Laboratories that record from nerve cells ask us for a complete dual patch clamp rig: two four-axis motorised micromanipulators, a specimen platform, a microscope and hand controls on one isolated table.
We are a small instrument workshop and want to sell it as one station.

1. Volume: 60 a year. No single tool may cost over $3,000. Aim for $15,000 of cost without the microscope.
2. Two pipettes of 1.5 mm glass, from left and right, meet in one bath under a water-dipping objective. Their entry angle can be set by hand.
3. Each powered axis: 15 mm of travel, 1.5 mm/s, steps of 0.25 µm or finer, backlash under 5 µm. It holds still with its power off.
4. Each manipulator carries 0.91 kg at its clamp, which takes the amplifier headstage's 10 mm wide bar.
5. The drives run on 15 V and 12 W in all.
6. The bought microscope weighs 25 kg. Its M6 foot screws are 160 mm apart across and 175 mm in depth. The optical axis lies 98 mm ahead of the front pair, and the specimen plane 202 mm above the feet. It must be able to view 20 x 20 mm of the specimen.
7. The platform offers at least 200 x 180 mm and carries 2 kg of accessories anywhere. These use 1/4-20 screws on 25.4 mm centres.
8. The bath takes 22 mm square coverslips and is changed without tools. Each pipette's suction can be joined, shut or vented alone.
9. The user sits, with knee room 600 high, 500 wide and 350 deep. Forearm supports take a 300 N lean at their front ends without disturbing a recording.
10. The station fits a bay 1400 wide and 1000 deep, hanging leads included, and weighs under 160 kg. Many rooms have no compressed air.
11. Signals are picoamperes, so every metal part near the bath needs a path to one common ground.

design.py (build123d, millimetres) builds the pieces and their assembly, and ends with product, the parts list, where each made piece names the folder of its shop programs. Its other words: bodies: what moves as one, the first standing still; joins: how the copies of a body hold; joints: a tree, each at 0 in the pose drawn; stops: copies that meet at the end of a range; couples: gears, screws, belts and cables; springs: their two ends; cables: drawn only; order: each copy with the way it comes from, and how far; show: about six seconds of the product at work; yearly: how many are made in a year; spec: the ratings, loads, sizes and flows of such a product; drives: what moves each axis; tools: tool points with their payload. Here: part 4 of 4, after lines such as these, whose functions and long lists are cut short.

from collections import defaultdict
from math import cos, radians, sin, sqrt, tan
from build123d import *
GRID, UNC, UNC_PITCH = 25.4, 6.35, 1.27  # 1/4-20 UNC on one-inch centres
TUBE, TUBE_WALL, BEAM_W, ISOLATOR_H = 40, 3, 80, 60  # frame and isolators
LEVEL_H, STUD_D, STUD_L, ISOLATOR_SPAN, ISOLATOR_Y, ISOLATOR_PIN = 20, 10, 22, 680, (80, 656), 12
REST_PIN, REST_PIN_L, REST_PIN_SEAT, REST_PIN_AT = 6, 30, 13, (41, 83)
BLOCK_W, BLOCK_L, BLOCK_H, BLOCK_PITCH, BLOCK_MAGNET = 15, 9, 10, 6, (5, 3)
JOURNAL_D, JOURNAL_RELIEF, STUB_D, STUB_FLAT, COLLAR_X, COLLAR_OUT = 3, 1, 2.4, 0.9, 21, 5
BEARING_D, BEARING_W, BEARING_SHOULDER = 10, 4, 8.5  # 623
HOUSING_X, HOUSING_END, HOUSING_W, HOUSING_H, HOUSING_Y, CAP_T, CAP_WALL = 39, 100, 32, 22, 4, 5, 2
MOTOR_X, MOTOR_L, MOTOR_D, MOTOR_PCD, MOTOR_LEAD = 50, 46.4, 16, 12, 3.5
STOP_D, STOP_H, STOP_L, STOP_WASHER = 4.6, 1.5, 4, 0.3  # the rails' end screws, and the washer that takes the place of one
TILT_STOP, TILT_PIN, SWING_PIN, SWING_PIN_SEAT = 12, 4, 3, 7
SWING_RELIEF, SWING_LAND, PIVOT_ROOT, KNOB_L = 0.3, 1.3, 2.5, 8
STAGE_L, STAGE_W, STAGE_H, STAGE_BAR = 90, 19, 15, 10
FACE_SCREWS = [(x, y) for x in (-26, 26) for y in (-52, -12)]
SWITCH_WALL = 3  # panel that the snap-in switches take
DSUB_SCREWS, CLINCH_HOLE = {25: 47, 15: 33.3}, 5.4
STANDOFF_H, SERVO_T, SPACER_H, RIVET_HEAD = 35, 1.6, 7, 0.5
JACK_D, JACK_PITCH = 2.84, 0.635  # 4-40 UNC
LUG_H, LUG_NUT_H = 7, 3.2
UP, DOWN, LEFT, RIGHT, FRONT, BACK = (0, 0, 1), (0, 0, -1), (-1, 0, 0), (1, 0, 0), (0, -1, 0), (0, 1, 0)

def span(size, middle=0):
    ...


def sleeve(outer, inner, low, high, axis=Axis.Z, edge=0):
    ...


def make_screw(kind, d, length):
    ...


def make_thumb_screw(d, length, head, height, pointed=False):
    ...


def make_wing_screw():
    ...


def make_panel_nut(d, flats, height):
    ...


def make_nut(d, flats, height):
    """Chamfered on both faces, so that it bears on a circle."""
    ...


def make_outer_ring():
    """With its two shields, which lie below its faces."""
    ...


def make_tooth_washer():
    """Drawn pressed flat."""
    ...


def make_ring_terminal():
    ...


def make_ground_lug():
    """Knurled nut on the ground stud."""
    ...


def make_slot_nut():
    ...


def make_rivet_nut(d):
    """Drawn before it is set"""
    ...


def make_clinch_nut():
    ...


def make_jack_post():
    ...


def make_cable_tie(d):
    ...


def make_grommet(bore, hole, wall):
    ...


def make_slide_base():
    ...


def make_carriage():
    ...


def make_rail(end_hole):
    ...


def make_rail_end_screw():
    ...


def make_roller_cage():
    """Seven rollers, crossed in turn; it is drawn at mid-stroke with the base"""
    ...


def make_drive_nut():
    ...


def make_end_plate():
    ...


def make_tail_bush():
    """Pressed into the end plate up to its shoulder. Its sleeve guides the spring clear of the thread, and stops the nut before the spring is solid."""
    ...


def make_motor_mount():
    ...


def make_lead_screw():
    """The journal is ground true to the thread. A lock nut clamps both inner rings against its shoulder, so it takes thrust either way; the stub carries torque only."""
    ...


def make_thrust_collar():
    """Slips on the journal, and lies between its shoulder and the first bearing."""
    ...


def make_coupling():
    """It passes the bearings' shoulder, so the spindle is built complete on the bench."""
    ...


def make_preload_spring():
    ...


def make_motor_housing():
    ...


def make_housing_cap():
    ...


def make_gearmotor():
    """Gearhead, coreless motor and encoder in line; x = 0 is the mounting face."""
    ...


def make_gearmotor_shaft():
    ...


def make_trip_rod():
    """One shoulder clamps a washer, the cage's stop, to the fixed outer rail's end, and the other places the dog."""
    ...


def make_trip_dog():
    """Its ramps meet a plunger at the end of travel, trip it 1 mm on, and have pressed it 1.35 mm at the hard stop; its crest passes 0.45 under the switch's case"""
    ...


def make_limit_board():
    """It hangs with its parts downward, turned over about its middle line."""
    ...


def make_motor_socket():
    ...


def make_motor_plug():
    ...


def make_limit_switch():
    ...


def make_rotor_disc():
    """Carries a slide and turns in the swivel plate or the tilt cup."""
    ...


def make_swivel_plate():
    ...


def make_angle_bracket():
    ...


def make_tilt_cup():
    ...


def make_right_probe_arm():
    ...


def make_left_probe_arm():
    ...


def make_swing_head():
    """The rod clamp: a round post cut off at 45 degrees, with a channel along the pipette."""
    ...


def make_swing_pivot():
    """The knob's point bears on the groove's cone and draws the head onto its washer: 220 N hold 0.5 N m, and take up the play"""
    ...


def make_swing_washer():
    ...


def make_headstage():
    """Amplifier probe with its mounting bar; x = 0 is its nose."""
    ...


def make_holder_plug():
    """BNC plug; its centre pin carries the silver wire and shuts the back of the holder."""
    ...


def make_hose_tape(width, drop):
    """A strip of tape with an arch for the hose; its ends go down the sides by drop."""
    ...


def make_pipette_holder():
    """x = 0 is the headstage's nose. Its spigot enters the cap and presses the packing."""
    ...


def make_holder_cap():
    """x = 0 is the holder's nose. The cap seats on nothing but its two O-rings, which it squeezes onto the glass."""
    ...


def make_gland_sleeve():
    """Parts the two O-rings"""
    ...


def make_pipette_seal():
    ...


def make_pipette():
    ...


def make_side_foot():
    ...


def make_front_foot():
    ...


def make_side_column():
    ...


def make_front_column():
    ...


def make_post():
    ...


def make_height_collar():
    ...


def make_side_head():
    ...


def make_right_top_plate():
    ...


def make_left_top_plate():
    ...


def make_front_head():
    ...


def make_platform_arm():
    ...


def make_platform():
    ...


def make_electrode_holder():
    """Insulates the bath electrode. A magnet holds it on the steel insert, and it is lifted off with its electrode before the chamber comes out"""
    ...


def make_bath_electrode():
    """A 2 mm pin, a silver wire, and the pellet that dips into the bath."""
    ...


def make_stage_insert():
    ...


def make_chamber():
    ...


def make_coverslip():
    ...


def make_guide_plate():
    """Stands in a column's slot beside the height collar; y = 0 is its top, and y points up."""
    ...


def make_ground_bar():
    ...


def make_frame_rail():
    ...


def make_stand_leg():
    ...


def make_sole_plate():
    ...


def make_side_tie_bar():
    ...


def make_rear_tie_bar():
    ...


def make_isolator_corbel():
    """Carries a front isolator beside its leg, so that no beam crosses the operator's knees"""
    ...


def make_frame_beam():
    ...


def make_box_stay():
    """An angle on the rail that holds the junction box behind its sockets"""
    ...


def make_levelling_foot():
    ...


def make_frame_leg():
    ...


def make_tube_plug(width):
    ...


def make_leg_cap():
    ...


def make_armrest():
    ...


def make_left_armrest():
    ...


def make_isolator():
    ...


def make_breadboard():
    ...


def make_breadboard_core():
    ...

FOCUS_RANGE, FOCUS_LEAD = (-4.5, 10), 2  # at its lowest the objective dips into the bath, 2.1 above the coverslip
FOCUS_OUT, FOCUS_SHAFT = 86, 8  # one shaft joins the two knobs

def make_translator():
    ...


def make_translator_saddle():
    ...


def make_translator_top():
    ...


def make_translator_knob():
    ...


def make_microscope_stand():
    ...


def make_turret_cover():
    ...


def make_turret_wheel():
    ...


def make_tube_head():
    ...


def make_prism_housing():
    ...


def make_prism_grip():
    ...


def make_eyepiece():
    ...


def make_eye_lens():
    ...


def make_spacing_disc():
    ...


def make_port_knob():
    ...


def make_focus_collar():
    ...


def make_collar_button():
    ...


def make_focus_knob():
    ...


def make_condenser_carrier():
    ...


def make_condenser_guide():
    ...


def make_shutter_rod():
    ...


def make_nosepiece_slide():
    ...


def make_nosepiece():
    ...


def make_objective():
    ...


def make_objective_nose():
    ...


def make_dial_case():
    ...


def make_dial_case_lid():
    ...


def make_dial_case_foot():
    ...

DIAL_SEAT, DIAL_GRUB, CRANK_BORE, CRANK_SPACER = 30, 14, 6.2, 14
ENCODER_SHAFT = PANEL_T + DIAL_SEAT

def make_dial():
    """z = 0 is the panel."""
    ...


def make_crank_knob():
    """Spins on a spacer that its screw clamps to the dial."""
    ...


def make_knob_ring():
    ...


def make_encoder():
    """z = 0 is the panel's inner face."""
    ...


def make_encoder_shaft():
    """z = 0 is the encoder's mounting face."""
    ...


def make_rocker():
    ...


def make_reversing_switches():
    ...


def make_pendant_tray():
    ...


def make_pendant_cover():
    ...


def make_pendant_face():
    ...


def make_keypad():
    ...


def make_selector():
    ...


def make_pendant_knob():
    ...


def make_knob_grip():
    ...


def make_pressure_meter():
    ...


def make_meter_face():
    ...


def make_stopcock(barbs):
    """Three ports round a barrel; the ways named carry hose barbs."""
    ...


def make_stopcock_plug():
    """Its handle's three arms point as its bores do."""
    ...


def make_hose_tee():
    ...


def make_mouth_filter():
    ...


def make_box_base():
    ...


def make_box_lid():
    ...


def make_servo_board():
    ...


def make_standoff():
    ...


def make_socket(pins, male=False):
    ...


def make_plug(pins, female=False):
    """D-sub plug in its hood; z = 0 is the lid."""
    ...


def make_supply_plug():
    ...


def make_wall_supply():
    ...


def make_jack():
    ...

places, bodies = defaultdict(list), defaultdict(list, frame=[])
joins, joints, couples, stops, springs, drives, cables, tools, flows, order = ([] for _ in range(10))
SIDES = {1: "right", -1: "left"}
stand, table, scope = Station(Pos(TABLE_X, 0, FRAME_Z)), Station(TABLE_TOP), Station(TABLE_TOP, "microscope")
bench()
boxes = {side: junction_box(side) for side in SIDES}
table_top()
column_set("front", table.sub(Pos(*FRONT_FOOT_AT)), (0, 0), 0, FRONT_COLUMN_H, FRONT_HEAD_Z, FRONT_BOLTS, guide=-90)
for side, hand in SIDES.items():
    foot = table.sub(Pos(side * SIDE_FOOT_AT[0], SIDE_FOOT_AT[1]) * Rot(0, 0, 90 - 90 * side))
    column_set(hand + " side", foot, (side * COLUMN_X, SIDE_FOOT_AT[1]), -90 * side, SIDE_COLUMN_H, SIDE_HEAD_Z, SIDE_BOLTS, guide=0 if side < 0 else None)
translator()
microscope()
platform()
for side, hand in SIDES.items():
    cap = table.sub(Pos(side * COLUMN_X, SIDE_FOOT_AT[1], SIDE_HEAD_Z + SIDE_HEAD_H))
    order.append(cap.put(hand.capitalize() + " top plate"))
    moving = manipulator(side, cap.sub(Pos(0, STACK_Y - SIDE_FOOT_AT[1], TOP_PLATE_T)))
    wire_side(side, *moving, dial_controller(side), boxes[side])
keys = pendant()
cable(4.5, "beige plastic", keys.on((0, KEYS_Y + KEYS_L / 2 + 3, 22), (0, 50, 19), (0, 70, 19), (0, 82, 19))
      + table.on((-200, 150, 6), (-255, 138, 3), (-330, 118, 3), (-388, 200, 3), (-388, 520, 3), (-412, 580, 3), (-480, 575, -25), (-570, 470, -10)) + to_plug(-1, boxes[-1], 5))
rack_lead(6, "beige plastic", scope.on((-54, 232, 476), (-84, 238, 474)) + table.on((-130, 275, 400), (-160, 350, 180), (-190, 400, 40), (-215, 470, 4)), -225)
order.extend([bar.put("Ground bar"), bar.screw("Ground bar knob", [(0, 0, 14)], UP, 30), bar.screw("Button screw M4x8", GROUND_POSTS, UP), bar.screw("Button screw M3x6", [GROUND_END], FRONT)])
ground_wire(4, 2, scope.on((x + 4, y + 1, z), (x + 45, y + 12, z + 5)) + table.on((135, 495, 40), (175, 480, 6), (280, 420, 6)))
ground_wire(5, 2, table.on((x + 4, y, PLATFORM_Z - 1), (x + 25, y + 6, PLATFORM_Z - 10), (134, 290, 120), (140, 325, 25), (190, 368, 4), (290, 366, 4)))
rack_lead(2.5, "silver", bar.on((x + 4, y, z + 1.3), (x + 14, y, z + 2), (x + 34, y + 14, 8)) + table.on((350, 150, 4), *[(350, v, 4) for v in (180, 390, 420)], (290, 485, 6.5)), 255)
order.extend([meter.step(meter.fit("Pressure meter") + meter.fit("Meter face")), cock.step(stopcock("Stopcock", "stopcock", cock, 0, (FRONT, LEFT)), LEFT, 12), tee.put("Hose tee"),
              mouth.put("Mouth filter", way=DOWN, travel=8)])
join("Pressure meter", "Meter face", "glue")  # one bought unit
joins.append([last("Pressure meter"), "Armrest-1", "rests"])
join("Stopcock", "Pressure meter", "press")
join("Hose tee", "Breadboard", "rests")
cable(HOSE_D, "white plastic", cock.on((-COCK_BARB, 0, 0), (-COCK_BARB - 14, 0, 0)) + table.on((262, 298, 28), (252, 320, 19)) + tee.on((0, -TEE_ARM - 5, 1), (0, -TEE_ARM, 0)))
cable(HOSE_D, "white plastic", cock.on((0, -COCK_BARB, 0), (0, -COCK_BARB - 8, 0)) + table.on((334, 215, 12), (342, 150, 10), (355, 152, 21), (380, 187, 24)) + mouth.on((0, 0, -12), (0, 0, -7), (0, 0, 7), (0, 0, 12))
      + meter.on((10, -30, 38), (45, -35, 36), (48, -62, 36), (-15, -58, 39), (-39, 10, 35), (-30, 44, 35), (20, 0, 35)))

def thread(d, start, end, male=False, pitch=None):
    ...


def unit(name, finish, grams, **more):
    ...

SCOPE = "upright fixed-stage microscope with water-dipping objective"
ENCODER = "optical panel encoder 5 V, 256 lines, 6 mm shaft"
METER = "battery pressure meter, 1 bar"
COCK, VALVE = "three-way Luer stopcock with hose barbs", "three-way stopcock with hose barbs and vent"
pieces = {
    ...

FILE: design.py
    "Condenser guide": unit(SCOPE, "aluminium", 80),
    "Shutter rod": unit(SCOPE, "chrome", 7),
    "Tube head": unit(SCOPE, "#ece8e0 paint", 2500),
    "Prism housing": unit(SCOPE, "#ece8e0 paint", 200),
    "Prism grip": unit(SCOPE, "#6a6a68 plastic", 20),
    "Turret cover": unit(SCOPE, "#c4bcb6 paint", 300),
    "Turret wheel": unit(SCOPE, "black plastic", 60),
    "Eyepiece": unit(SCOPE, "black plastic", 110),
    "Eye lens": unit(SCOPE, "#4a3058 plastic", 3),
    "Spacing disc": unit(SCOPE, "#6a6a68 plastic", 8),
    "Port knob": unit(SCOPE, "#444442 plastic", 70),
    "Focus collar": unit(SCOPE, "#ece8e0 paint", 120),
    "Collar button": unit(SCOPE, "black plastic", 0.5),
    "Focus knob": unit(SCOPE, "#38383a plastic", 120),
    "Focus shaft": unit(SCOPE, "steel", 68),
    "Condenser carrier": unit(SCOPE, "#26282c paint", 1500),
    "Nosepiece slide": unit(SCOPE, "aluminium", 400),
    "Nosepiece": unit(SCOPE, "#26282c paint", 500),
    "Objective": unit(SCOPE, "chrome", 90),
    "Objective nose": unit(SCOPE, "#e8b070 plastic", 10),
    "Holder plug": unit("BNC plug for pipette holders, with gold pin and silver wire", "chrome", 9),
    "Swing stop pin": unit("hardened dowel pin 3 x 10, to ISO 8734", "steel", 0.55),
    "Port tube": unit("stainless hypodermic tube, 18 gauge, 10 long", "stainless steel", 0.06),
    "Bath electrode": unit("silver chloride pellet 1 x 2.5 on its lead", "dark grey paint", 0.02),
    "Hose tee": unit("barbed tee for hose of 1 mm bore", "white plastic", 1),
    "Mouth filter": unit("syringe filter, 20 across", "#f0dcd4 plastic", 2),
    "Rivet nut": unit("blind rivet nut M6, thin head, for a hole of 9", "zinc steel", 3.5, threads=[thread(6, (0, 0, -6), (0, 0, -14))]),
    "Jack post": unit("D-sub jack post 4-40", "zinc steel", 0.8, threads=[thread(JACK_D, (0, 0, 0), (0, 0, -6), True, JACK_PITCH)]),
    "Tube plug": unit("ribbed end plug for square tube 40 x 3", "black plastic", 12, material="LDPE"),
    "Corbel plug": unit("ribbed end plug for rectangular tube 80 x 40 x 3", "black plastic", 20, material="LDPE"),
    "Crank spacer": unit("round spacer 4.3 x 6 x 14", "stainless steel", 1.5),
    "Drag washer": unit("self-adhesive felt washer 22 x 26 x 1.2", "black plastic", 0.05, material="felt"),
    "Pendant grommet": unit("rubber grommet 4.5 x 7", "black rubber", 0.3, material="rubber"),
    "Lead tie": unit("cable tie 2.5", "black plastic", 0.2),
    "Pendant tie": unit("cable tie 2.5", "white plastic", 0.2),
    "Dial encoder": unit(ENCODER, "dark grey plastic", 14, threads=[thread(10, (0, 0, 11), (0, 0, 0), True, 0.75)]),

    "Dial encoder shaft": unit(ENCODER, "steel", 8, threads=[thread(4, (0, 0, ENCODER_SHAFT), (0, 0, ENCODER_SHAFT - 8))]),
    "Panel nut": unit("panel nut M10x0.75", "zinc steel", 1, threads=[thread(10, (0, 0, 0), (0, 0, 2.5), pitch=0.75)]),
    "Jack nut": unit("panel nut M8x1", "zinc steel", 1, threads=[thread(8, (0, 0, 0), (0, 0, 2.5), pitch=1)]),
    "Rocker switch": unit("push-in rocker switch 30 V 3 A", "black plastic", 4),  # drawn fixed, as are the other switches, the keys and the pendant's knobs
    "Reversing switches": unit("push-in bank of four slide switches 30 V", "black plastic", 6),
    "Keypad": unit("keypad module, 16 keys, 5 V, with two analogue inputs and serial output", "#2a2a2a plastic", 30, threads=[thread(3, (x, y, 0), (x, y, -6)) for x, y in FACE_SCREWS]),
    "Speed selector": unit("panel potentiometer 10k, 6 mm shaft", "steel", 14, threads=[thread(10, (0, 0, 7), (0, 0, 0), True, 0.75)]),
    "Pressure meter": unit(METER, "#dccfb4 plastic", 280),
    "Meter face": unit(METER, "#3c3c3c plastic", 15),
    "Stopcock": unit(COCK, "clear", 2),
    "Stopcock plug": unit(COCK, "#4a6cc0 plastic", 1),
    "Pipette valve": unit(VALVE, "clear", 2),
    "Pipette valve plug": unit(VALVE, "#f08020 plastic", 1),
    "Standoff": unit("hexagon standoff M3x35, tapped at both ends", "brass", 7, threads=[thread(3, (0, 0, 0), (0, 0, 9)), thread(3, (0, 0, STANDOFF_H), (0, 0, STANDOFF_H - 9))]),
    "Spacer": unit("round spacer 3.2 x 6 x 7", "brass", 1),
    **{name: unit(f"D-sub socket, {pins} pins, {sex}, upright, 3 A", "steel", grams,
                  threads=[thread(JACK_D, (x, 0, SPACER_H), (x, 0, SPACER_H - 6), pitch=JACK_PITCH) for x in span(DSUB_SCREWS[pins])])
       for name, pins, sex, grams in (("Socket", 25, "female", 11), ("Controller socket", 25, "male", 11), ("Pendant socket", 15, "female", 8))},
    "Plug": unit("D-sub plug, 25 pins, male, 3 A, with hood and cable clamp", "grey plastic", 28),
    "Controller plug": unit("D-sub plug, 25 pins, female, 3 A, with hood and cable clamp", "grey plastic", 28),
    "Pendant plug": unit("D-sub plug, 15 pins, male, 3 A, with hood and cable clamp", "grey plastic", 20),
    **{name: {"bought": size, **({"finish": "stainless steel"} if size.startswith("ISO") else {})} for name, size in {
        "Cap screw M2x6": "ISO4762 M2x6", "Cap screw M3x8": "ISO4762 M3x8", "Cap screw M4x16": "ISO4762 M4x16", "Cap screw M6x20": "ISO4762 M6x20",
        "Cap screw M5x25": "ISO4762 M5x25", "Swivel lock screw": "ISO4762 M3x25", "Tilt lock screw": "ISO4762 M3x8", "Rod clamp screw": "ISO4026 M5x12",
        "Sunk screw M2x8": "ISO10642 M2x8", "Sunk screw M3x6": "ISO10642 M3x6",
        "Cap screw M3x10": "ISO4762 M3x10", "Cap screw M4x6": "ISO4762 M4x6", "Cap screw M4x8": "ISO4762 M4x8", "Board screw": "ISO7045 M2x6", "Clinch nut": "CLINCH M4",
        "Set screw M2.5x3": "ISO4026 M2.5x3", "Set screw M3x3": "ISO4026 M3x3", "Set screw M3x6": "ISO4026 M3x6",
        "Button screw M3x6": "ISO7380 M3x6", "Button screw M3x8": "ISO7380 M3x8", "Button screw M3x16": "ISO7380 M3x16", "Button screw M4x8": "ISO7380 M4x8", "Button screw M4x12": "ISO7380 M4x12",
        "Button screw M4x20": "ISO7380 M4x20", "Button screw M6x12": "ISO7380 M6x12", "Wood screw": "WOOD 4x16", "Case screw": "TAPPING 2.9x13",
        "Washer": "ISO7089 M6", "Lug nut": "ISO4032 M4", "Bearing lock nut": "ISO4035 M3", "Tilt stop pin": "ISO2338 4x8", "Armrest pin": "ISO2338 6x30",
        "Magnet": "MAGNET 3x2", "Holder magnet": "MAGNET 5x3",
        "Bearing outer ring": "BEARING 623", "Bearing inner ring": "BEARING 623", "Pipette seal": "ORING 1.5x1", "Supply jack": "JACK 5.5x2.1"}.items()},
}

if __name__ == "__main__":
    def copies(name, piece):
        return [place * piece for place in places[name]]

    assembly = Compound(children=[
        *copies("Frame rail", make_frame_rail()),  # Frame rail
        *copies("Tube plug", make_tube_plug(TUBE)),  # Tube plug
        *copies("Stand leg", make_stand_leg()),  # Stand leg
        *copies("Sole plate", make_sole_plate()),  # Sole plate
        *copies("Side tie bar", make_side_tie_bar()),  # Side tie bar
        *copies("Rear tie bar", make_rear_tie_bar()),  # Rear tie bar
        *copies("Isolator corbel", make_isolator_corbel()),  # Isolator corbel
        *copies("Corbel plug", make_tube_plug(BEAM_W)),  # Corbel plug
        *copies("Frame beam", make_frame_beam()),  # Frame beam
        *copies("Frame leg", make_frame_leg()),  # Frame leg
        *copies("Leg cap", make_leg_cap()),  # Leg cap
        *copies("Box stay", make_box_stay()),  # Box stay
        *copies("Rivet nut", make_rivet_nut(6)),  # Rivet nut
        *copies("Rivet nut M10", make_rivet_nut(STUD_D)),  # Rivet nut M10
        *copies("Levelling foot", make_levelling_foot()),  # Levelling foot
        *copies("Armrest", make_armrest()),  # Armrest
        *copies("Left armrest", make_left_armrest()),  # Left armrest
        *copies("Armrest pin", sleeve(REST_PIN, 0, 0, REST_PIN_L, edge=0.5)),  # Armrest pin
        *copies("Wood screw", make_screw("wood", 4, 16)),  # Wood screw
        *copies("Air isolator", make_isolator()),  # Air isolator
        *copies("Breadboard", make_breadboard()),  # Breadboard
        *copies("Breadboard core", make_breadboard_core()),  # Breadboard core
        *copies("Front foot", make_front_foot()),  # Front foot
        *copies("Front column", make_front_column()),  # Front column
        *copies("Cap screw M6x20", make_screw("cap", 6, 20)),  # Cap screw M6x20
        *copies("Slot nut", make_slot_nut()),  # Slot nut
        *copies("Guide plate", make_guide_plate()),  # Guide plate
        *copies("Button screw M6x12", make_screw("button", 6, 12)),  # Button screw M6x12
        *copies("Washer", sleeve(12, 6.4, 0, 1.6)),  # Washer
        *copies("Table screw", make_screw("cap", UNC, GRID)),  # Table screw
        *copies("Post", make_post()),  # Post
        *copies("Height collar", make_height_collar()),  # Height collar
        *copies("Cap screw M5x25", make_screw("cap", 5, 25)),  # Cap screw M5x25
        *copies("Front head", make_front_head()),  # Front head
        *copies("Wing screw", make_wing_screw()),  # Wing screw
        *copies("Side foot", make_side_foot()),  # Side foot
        *copies("Side column", make_side_column()),  # Side column
        *copies("Side head", make_side_head()),  # Side head
        *copies("Microscope stand", make_microscope_stand()),  # Microscope stand
        *copies("Turret cover", make_turret_cover()),  # Turret cover
        *copies("Turret wheel", make_turret_wheel()),  # Turret wheel
        *copies("Tube head", make_tube_head()),  # Tube head
        *copies("Condenser carrier", make_condenser_carrier()),  # Condenser carrier
        *copies("Condenser guide", make_condenser_guide()),  # Condenser guide
        *copies("Shutter rod", make_shutter_rod()),  # Shutter rod
        *copies("Nosepiece slide", make_nosepiece_slide()),  # Nosepiece slide
        *copies("Nosepiece", make_nosepiece()),  # Nosepiece
        *copies("Objective", make_objective()),  # Objective
        *copies("Objective nose", make_objective_nose()),  # Objective nose
        *copies("Prism housing", make_prism_housing()),  # Prism housing
        *copies("Prism grip", make_prism_grip()),  # Prism grip
        *copies("Eyepiece", make_eyepiece()),  # Eyepiece
        *copies("Eye lens", make_eye_lens()),  # Eye lens
        *copies("Port knob", make_port_knob()),  # Port knob
        *copies("Focus knob", make_focus_knob()),  # Focus knob
        *copies("Focus shaft", sleeve(FOCUS_SHAFT, 0, -FOCUS_OUT, FOCUS_OUT, Axis.X)),  # Focus shaft
        *copies("Focus collar", make_focus_collar()),  # Focus collar
        *copies("Collar button", make_collar_button()),  # Collar button
        *copies("Spacing disc", make_spacing_disc()),  # Spacing disc
        *copies("Translator", make_translator()),  # Translator
        *copies("Translator saddle", make_translator_saddle()),  # Translator saddle
        *copies("Translator top", make_translator_top()),  # Translator top
        *copies("Translator knob", make_translator_knob()),  # Translator knob
        *copies("Platform", make_platform()),  # Platform
        *copies("Platform arm", make_platform_arm()),  # Platform arm
        *copies("Cap screw M4x16", make_screw("cap", 4, 16)),  # Cap screw M4x16
        *copies("Stage insert", make_stage_insert()),  # Stage insert
        *copies("Cap screw M3x10", make_screw("cap", 3, 10)),  # Cap screw M3x10
        *copies("Chamber", make_chamber()),  # Chamber
        *copies("Magnet", sleeve(3, 0, 0, 2, edge=0.15)),  # Magnet
        *copies("Coverslip", make_coverslip()),  # Coverslip
        *copies("Right top plate", make_right_top_plate()),  # Right top plate
        *copies("Swivel plate", make_swivel_plate()),  # Swivel plate
        *copies("Rotor disc", make_rotor_disc()),  # Rotor disc
        *copies("Set screw M3x6", make_screw("set", 3, 6)),  # Set screw M3x6
        *copies("Swivel lock screw", make_screw("cap", 3, 25)),  # Swivel lock screw
        *copies("Slide base", make_slide_base()),  # Slide base
        *copies("Outer rail", make_rail(True)),  # Outer rail
        *copies("Inner rail", make_rail(False)),  # Inner rail
        *copies("Roller cage", make_roller_cage()),  # Roller cage
        *copies("Rail end screw", make_rail_end_screw()),  # Rail end screw
        *copies("Cage stop washer", sleeve(4.5, 2.2, 0, STOP_WASHER)),  # Cage stop washer
        *copies("Cap screw M3x8", make_screw("cap", 3, 8)),  # Cap screw M3x8
        *copies("Set screw M3x3", make_screw("set", 3, 3)),  # Set screw M3x3
        *copies("Trip rod", make_trip_rod()),  # Trip rod
        *copies("Trip dog", make_trip_dog()),  # Trip dog
        *copies("Drive nut", make_drive_nut()),  # Drive nut
        *copies("Cap screw M2x6", make_screw("cap", 2, 6)),  # Cap screw M2x6
        *copies("Cap screw M4x6", make_screw("cap", 4, 6)),  # Cap screw M4x6
        *copies("Cap screw M4x8", make_screw("cap", 4, 8)),  # Cap screw M4x8
        *copies("Carriage", make_carriage()),  # Carriage
        *copies("Motor mount", make_motor_mount()),  # Motor mount
        *copies("Bearing outer ring", make_outer_ring()),  # Bearing outer ring
        *copies("Bearing inner ring", sleeve(5.2, JOURNAL_D, 0, BEARING_W)),  # Bearing inner ring
        *copies("Lead screw", make_lead_screw()),  # Lead screw
        *copies("Thrust collar", make_thrust_collar()),  # Thrust collar
        *copies("Bearing lock nut", make_nut(JOURNAL_D, 5.5, 1.5)),  # Bearing lock nut
        *copies("Coupling", make_coupling()),  # Coupling
        *copies("Set screw M2.5x3", make_screw("set", 2.5, 3)),  # Set screw M2.5x3
        *copies("Preload spring", make_preload_spring()),  # Preload spring
        *copies("End plate", make_end_plate()),  # End plate
        *copies("Tail bush", make_tail_bush()),  # Tail bush
        *copies("Motor housing", make_motor_housing()),  # Motor housing
        *copies("Gearmotor", make_gearmotor()),  # Gearmotor
        *copies("Gearmotor shaft", make_gearmotor_shaft()),  # Gearmotor shaft
        *copies("Button screw M3x6", make_screw("button", 3, 6)),  # Button screw M3x6
        *copies("Housing lock screw", make_screw("cone", 4, 6)),  # Housing lock screw
        *copies("Limit board", make_limit_board()),  # Limit board
        *copies("Limit switch", make_limit_switch()),  # Limit switch
        *copies("Motor socket", make_motor_socket()),  # Motor socket
        *copies("Motor plug", make_motor_plug()),  # Motor plug
        *copies("Board screw", make_screw("pan", 2, 6)),  # Board screw
        *copies("Housing cap", make_housing_cap()),  # Housing cap
        *copies("Motor grommet", make_grommet(MOTOR_LEAD, 6.5, CAP_WALL)),  # Motor grommet
        *copies("Motor tie", make_cable_tie(MOTOR_LEAD)),  # Motor tie
        *copies("Sunk screw M2x8", make_screw("sunk", 2, 8)),  # Sunk screw M2x8
        *copies("Angle bracket", make_angle_bracket()),  # Angle bracket
        *copies("Tilt cup", make_tilt_cup()),  # Tilt cup
        *copies("Tilt stop pin", sleeve(TILT_PIN, 0, 0, 8, edge=0.3)),  # Tilt stop pin
        *copies("Right probe arm", make_right_probe_arm()),  # Right probe arm
        *copies("Swing stop pin", sleeve(SWING_PIN, 0, 0, 10, edge=0.3)),  # Swing stop pin
        *copies("Swing washer", make_swing_washer()),  # Swing washer
        *copies("Tilt lock screw", make_screw("cap", 3, 8)),  # Tilt lock screw
        *copies("Swing head", make_swing_head()),  # Swing head
        *copies("Swing pivot", make_swing_pivot()),  # Swing pivot
        *copies("Swing lock knob", make_thumb_screw(3, KNOB_L, 12, 7.5, pointed=True)),  # Swing lock knob
        *copies("Headstage", make_headstage()),  # Headstage
        *copies("Holder plug", make_holder_plug()),  # Holder plug
        *copies("Pipette holder", make_pipette_holder()),  # Pipette holder
        *copies("Port tube", sleeve(1.27, 0.84, 0, 10)),  # Port tube
        *copies("Pipette seal", make_pipette_seal()),  # Pipette seal
        *copies("Holder cap", make_holder_cap()),  # Holder cap
        *copies("Gland sleeve", make_gland_sleeve()),  # Gland sleeve
        *copies("Pipette", make_pipette()),  # Pipette
        *copies("Rod clamp screw", make_screw("set", 5, 12)),  # Rod clamp screw
        *copies("Headstage tape", make_hose_tape(STAGE_W, 12)),  # Headstage tape
        *copies("Carriage tape", make_hose_tape(44, 0)),  # Carriage tape
        *copies("Servo board", make_servo_board()),  # Servo board
        *copies("Socket", make_socket(25)),  # Socket
        *copies("Controller socket", make_socket(25, male=True)),  # Controller socket
        *copies("Pendant socket", make_socket(15)),  # Pendant socket
        *copies("Box lid", make_box_lid()),  # Box lid
        *copies("Rocker switch", make_rocker()),  # Rocker switch
        *copies("Supply jack", make_jack()),  # Supply jack
        *copies("Jack nut", make_panel_nut(8, 11, 2.5)),  # Jack nut
        *copies("Ground lug", make_ground_lug()),  # Ground lug
        *copies("Lug nut", make_nut(4, 7, LUG_NUT_H)),  # Lug nut
        *copies("Tooth washer", make_tooth_washer()),  # Tooth washer
        *copies("Ring terminal", make_ring_terminal()),  # Ring terminal
        *copies("Box base", make_box_base()),  # Box base
        *copies("Clinch nut", make_clinch_nut()),  # Clinch nut
        *copies("Standoff", make_standoff()),  # Standoff
        *copies("Sunk screw M3x6", make_screw("sunk", 3, 6)),  # Sunk screw M3x6
        *copies("Spacer", sleeve(6, 3.2, 0, SPACER_H)),  # Spacer
        *copies("Button screw M3x16", make_screw("button", 3, 16)),  # Button screw M3x16
        *copies("Jack post", make_jack_post()),  # Jack post
        *copies("Plug", make_plug(25)),  # Plug
        *copies("Controller plug", make_plug(25, female=True)),  # Controller plug
        *copies("Pendant plug", make_plug(15)),  # Pendant plug
        *copies("Dial case", make_dial_case()),  # Dial case
        *copies("Dial case lid", make_dial_case_lid()),  # Dial case lid
        *copies("Dial encoder", make_encoder()),  # Dial encoder
        *copies("Dial encoder shaft", make_encoder_shaft()),  # Dial encoder shaft
        *copies("Panel nut", make_panel_nut(10, 13, 2.5)),  # Panel nut
        *copies("Drag washer", sleeve(26, 22, 0, 1.2)),  # Drag washer
        *copies("Dial", make_dial()),  # Dial
        *copies("Button screw M4x12", make_screw("button", 4, 12)),  # Button screw M4x12
        *copies("Crank spacer", sleeve(6, 4.3, 0, CRANK_SPACER)),  # Crank spacer
        *copies("Crank knob", make_crank_knob()),  # Crank knob
        *copies("Button screw M4x20", make_screw("button", 4, 20)),  # Button screw M4x20
        *copies("Red knob ring", make_knob_ring()),  # Red knob ring
        *copies("White knob ring", make_knob_ring()),  # White knob ring
        *copies("Green knob ring", make_knob_ring()),  # Green knob ring
        *copies("Yellow knob ring", make_knob_ring()),  # Yellow knob ring
        *copies("Lead grommet", make_grommet(7, 12, SWITCH_WALL)),  # Lead grommet
        *copies("Lead tie", make_cable_tie(7)),  # Lead tie
        *copies("Reversing switches", make_reversing_switches()),  # Reversing switches
        *copies("Button screw M3x8", make_screw("button", 3, 8)),  # Button screw M3x8
        *copies("Dial case foot", make_dial_case_foot()),  # Dial case foot
        *copies("Rack plug", make_plug(25)),  # Rack plug
        *copies("Supply plug", make_supply_plug()),  # Supply plug
        *copies("Wall supply", make_wall_supply()),  # Wall supply
        *copies("Bath electrode", make_bath_electrode()),  # Bath electrode
        *copies("Electrode holder", make_electrode_holder()),  # Electrode holder
        *copies("Holder magnet", sleeve(BLOCK_MAGNET[0], 0, 0, BLOCK_MAGNET[1], edge=0.15)),  # Holder magnet
        *copies("Left top plate", make_left_top_plate()),  # Left top plate
        *copies("Left probe arm", make_left_probe_arm()),  # Left probe arm
        *copies("Pendant cover", make_pendant_cover()),  # Pendant cover
        *copies("Pendant face", make_pendant_face()),  # Pendant face
        *copies("Keypad", make_keypad()),  # Keypad
        *copies("Speed selector", make_selector()),  # Speed selector
        *copies("Pendant knob", make_pendant_knob()),  # Pendant knob
        *copies("Knob grip", make_knob_grip()),  # Knob grip
        *copies("Pendant grommet", make_grommet(4.5, 7, 3.2)),  # Pendant grommet
        *copies("Pendant tie", make_cable_tie(4.5)),  # Pendant tie
        *copies("Pendant tray", make_pendant_tray()),  # Pendant tray
        *copies("Case screw", make_screw("tapping", 2.9, 13)),  # Case screw
        *copies("Ground bar", make_ground_bar()),  # Ground bar
        *copies("Ground bar knob", make_thumb_screw(UNC, GRID, 16, 10)),  # Ground bar knob
        *copies("Button screw M4x8", make_screw("button", 4, 8)),  # Button screw M4x8
        *copies("Pressure meter", make_pressure_meter()),  # Pressure meter
        *copies("Meter face", make_meter_face()),  # Meter face
        *copies("Stopcock", make_stopcock((LEFT, FRONT))),  # Stopcock
        *copies("Stopcock plug", make_stopcock_plug()),  # Stopcock plug
        *copies("Pipette valve", make_stopcock((LEFT, RIGHT))),  # Pipette valve
        *copies("Pipette valve plug", make_stopcock_plug()),  # Pipette valve plug
        *copies("Hose tee", make_hose_tee()),  # Hose tee
        *copies("Mouth filter", make_mouth_filter()),  # Mouth filter
    ])


def both(**moves):
    return {f"{hand} {axis}": value for hand in SIDES.values() for axis, value in moves.items()}


def dialled(**moves):
    colours = {"probe": "white", "X": "green", "Y": "red", "Z": "yellow"}
    return both(**moves) | both(**{colours[axis] + " dial": 72 * value for axis, value in moves.items()})


def focused(height):
    return {"focus": height, "focus knobs": 360 * height / FOCUS_LEAD}


product = {
    "name": "Dual micromanipulator patch clamp rig",
    "yearly": 60,
    "pieces": pieces,
    "bodies": dict(bodies),
    "joins": joins,
    # The tips stand in the bath, so the full travel toward it is free only with the pipettes swung out; the operator keeps them clear
    "joints": joints,
    "stops": stops,
    "couples": couples,
    "springs": springs,
    "drives": drives,
    "tools": tools,
    # Each side: 15 V, 0.4 A from a wall supply, through the jack, the rocker switch and a 400 mA fuse, feeds four H-bridges on the servo board.
    # 5 V, 0.16 A from the board's step-down converter feeds its controller, the four motor encoders, the dial encoders and the pendant; with the idle bridges that takes 0.08 A of the 15 V.
    # Probe, X, Y and Z motor (12 V, 0.065 A at 30 N, 0.10 A at 60 N): bridges U3 to U6 with output filters, female sockets J1 to J4 (wired alike),
    # one shielded 3.5 mm lead each, with the encoder's four cores and the limit signal; the gearmotor plugs into the limit board.
    # Each bridge limits its current to 0.076 A, or to 0.109 A while two axes run at most: 4 x 0.076 + 0.08 and 2 x 0.109 + 0.08 both stay under 0.4 A.
    # The controller reads each bridge's current, and switches off an axis that is blocked.
    # Both limit switches of a slide lie in its motor's leads on the limit board, each bridged by a diode so that the slide can back off;
    # their second contacts tell the controller, which takes its reference there.
    # Dial encoders, speed and reversing switches: male socket J5, by the 7 mm lead. Pendant: 15-pin socket J7 of the left box, by its own 4.5 mm lead.
    # Shields end on the sockets' shells, which lie on the board's ground with the box and its ground lug.
    # Headstages and microscope lamp are fed by instruments in a rack of their own: their leads end in plugs.
    # There is no brake, fan or stop button: the screws lock themselves, and the rocker switch cuts all four drives.
    "cables": cables,
    "order": order,
    "show": [{"move": dialled(probe=10), "seconds": 1}, {"move": dialled(X=10), "seconds": 0.8}, {"move": dialled(Z=6, Y=-10), "seconds": 0.8},
             {"move": both(swing=100), "seconds": 1}, {"move": both(swing=0), "seconds": 1},
             {"move": dialled(Z=0, Y=0), "seconds": 0.8}, {"move": dialled(X=0), "seconds": 0.8}, {"move": dialled(probe=0), "seconds": 1},
             {"move": focused(FOCUS_RANGE[0]) | {"right valve": 90}, "seconds": 0.6}, {"move": focused(0) | {"right valve": 0}, "seconds": 0.5}],
    "spec": {"grams": 136000, "volts": 15, "watts": 12, "flows": flows},
}
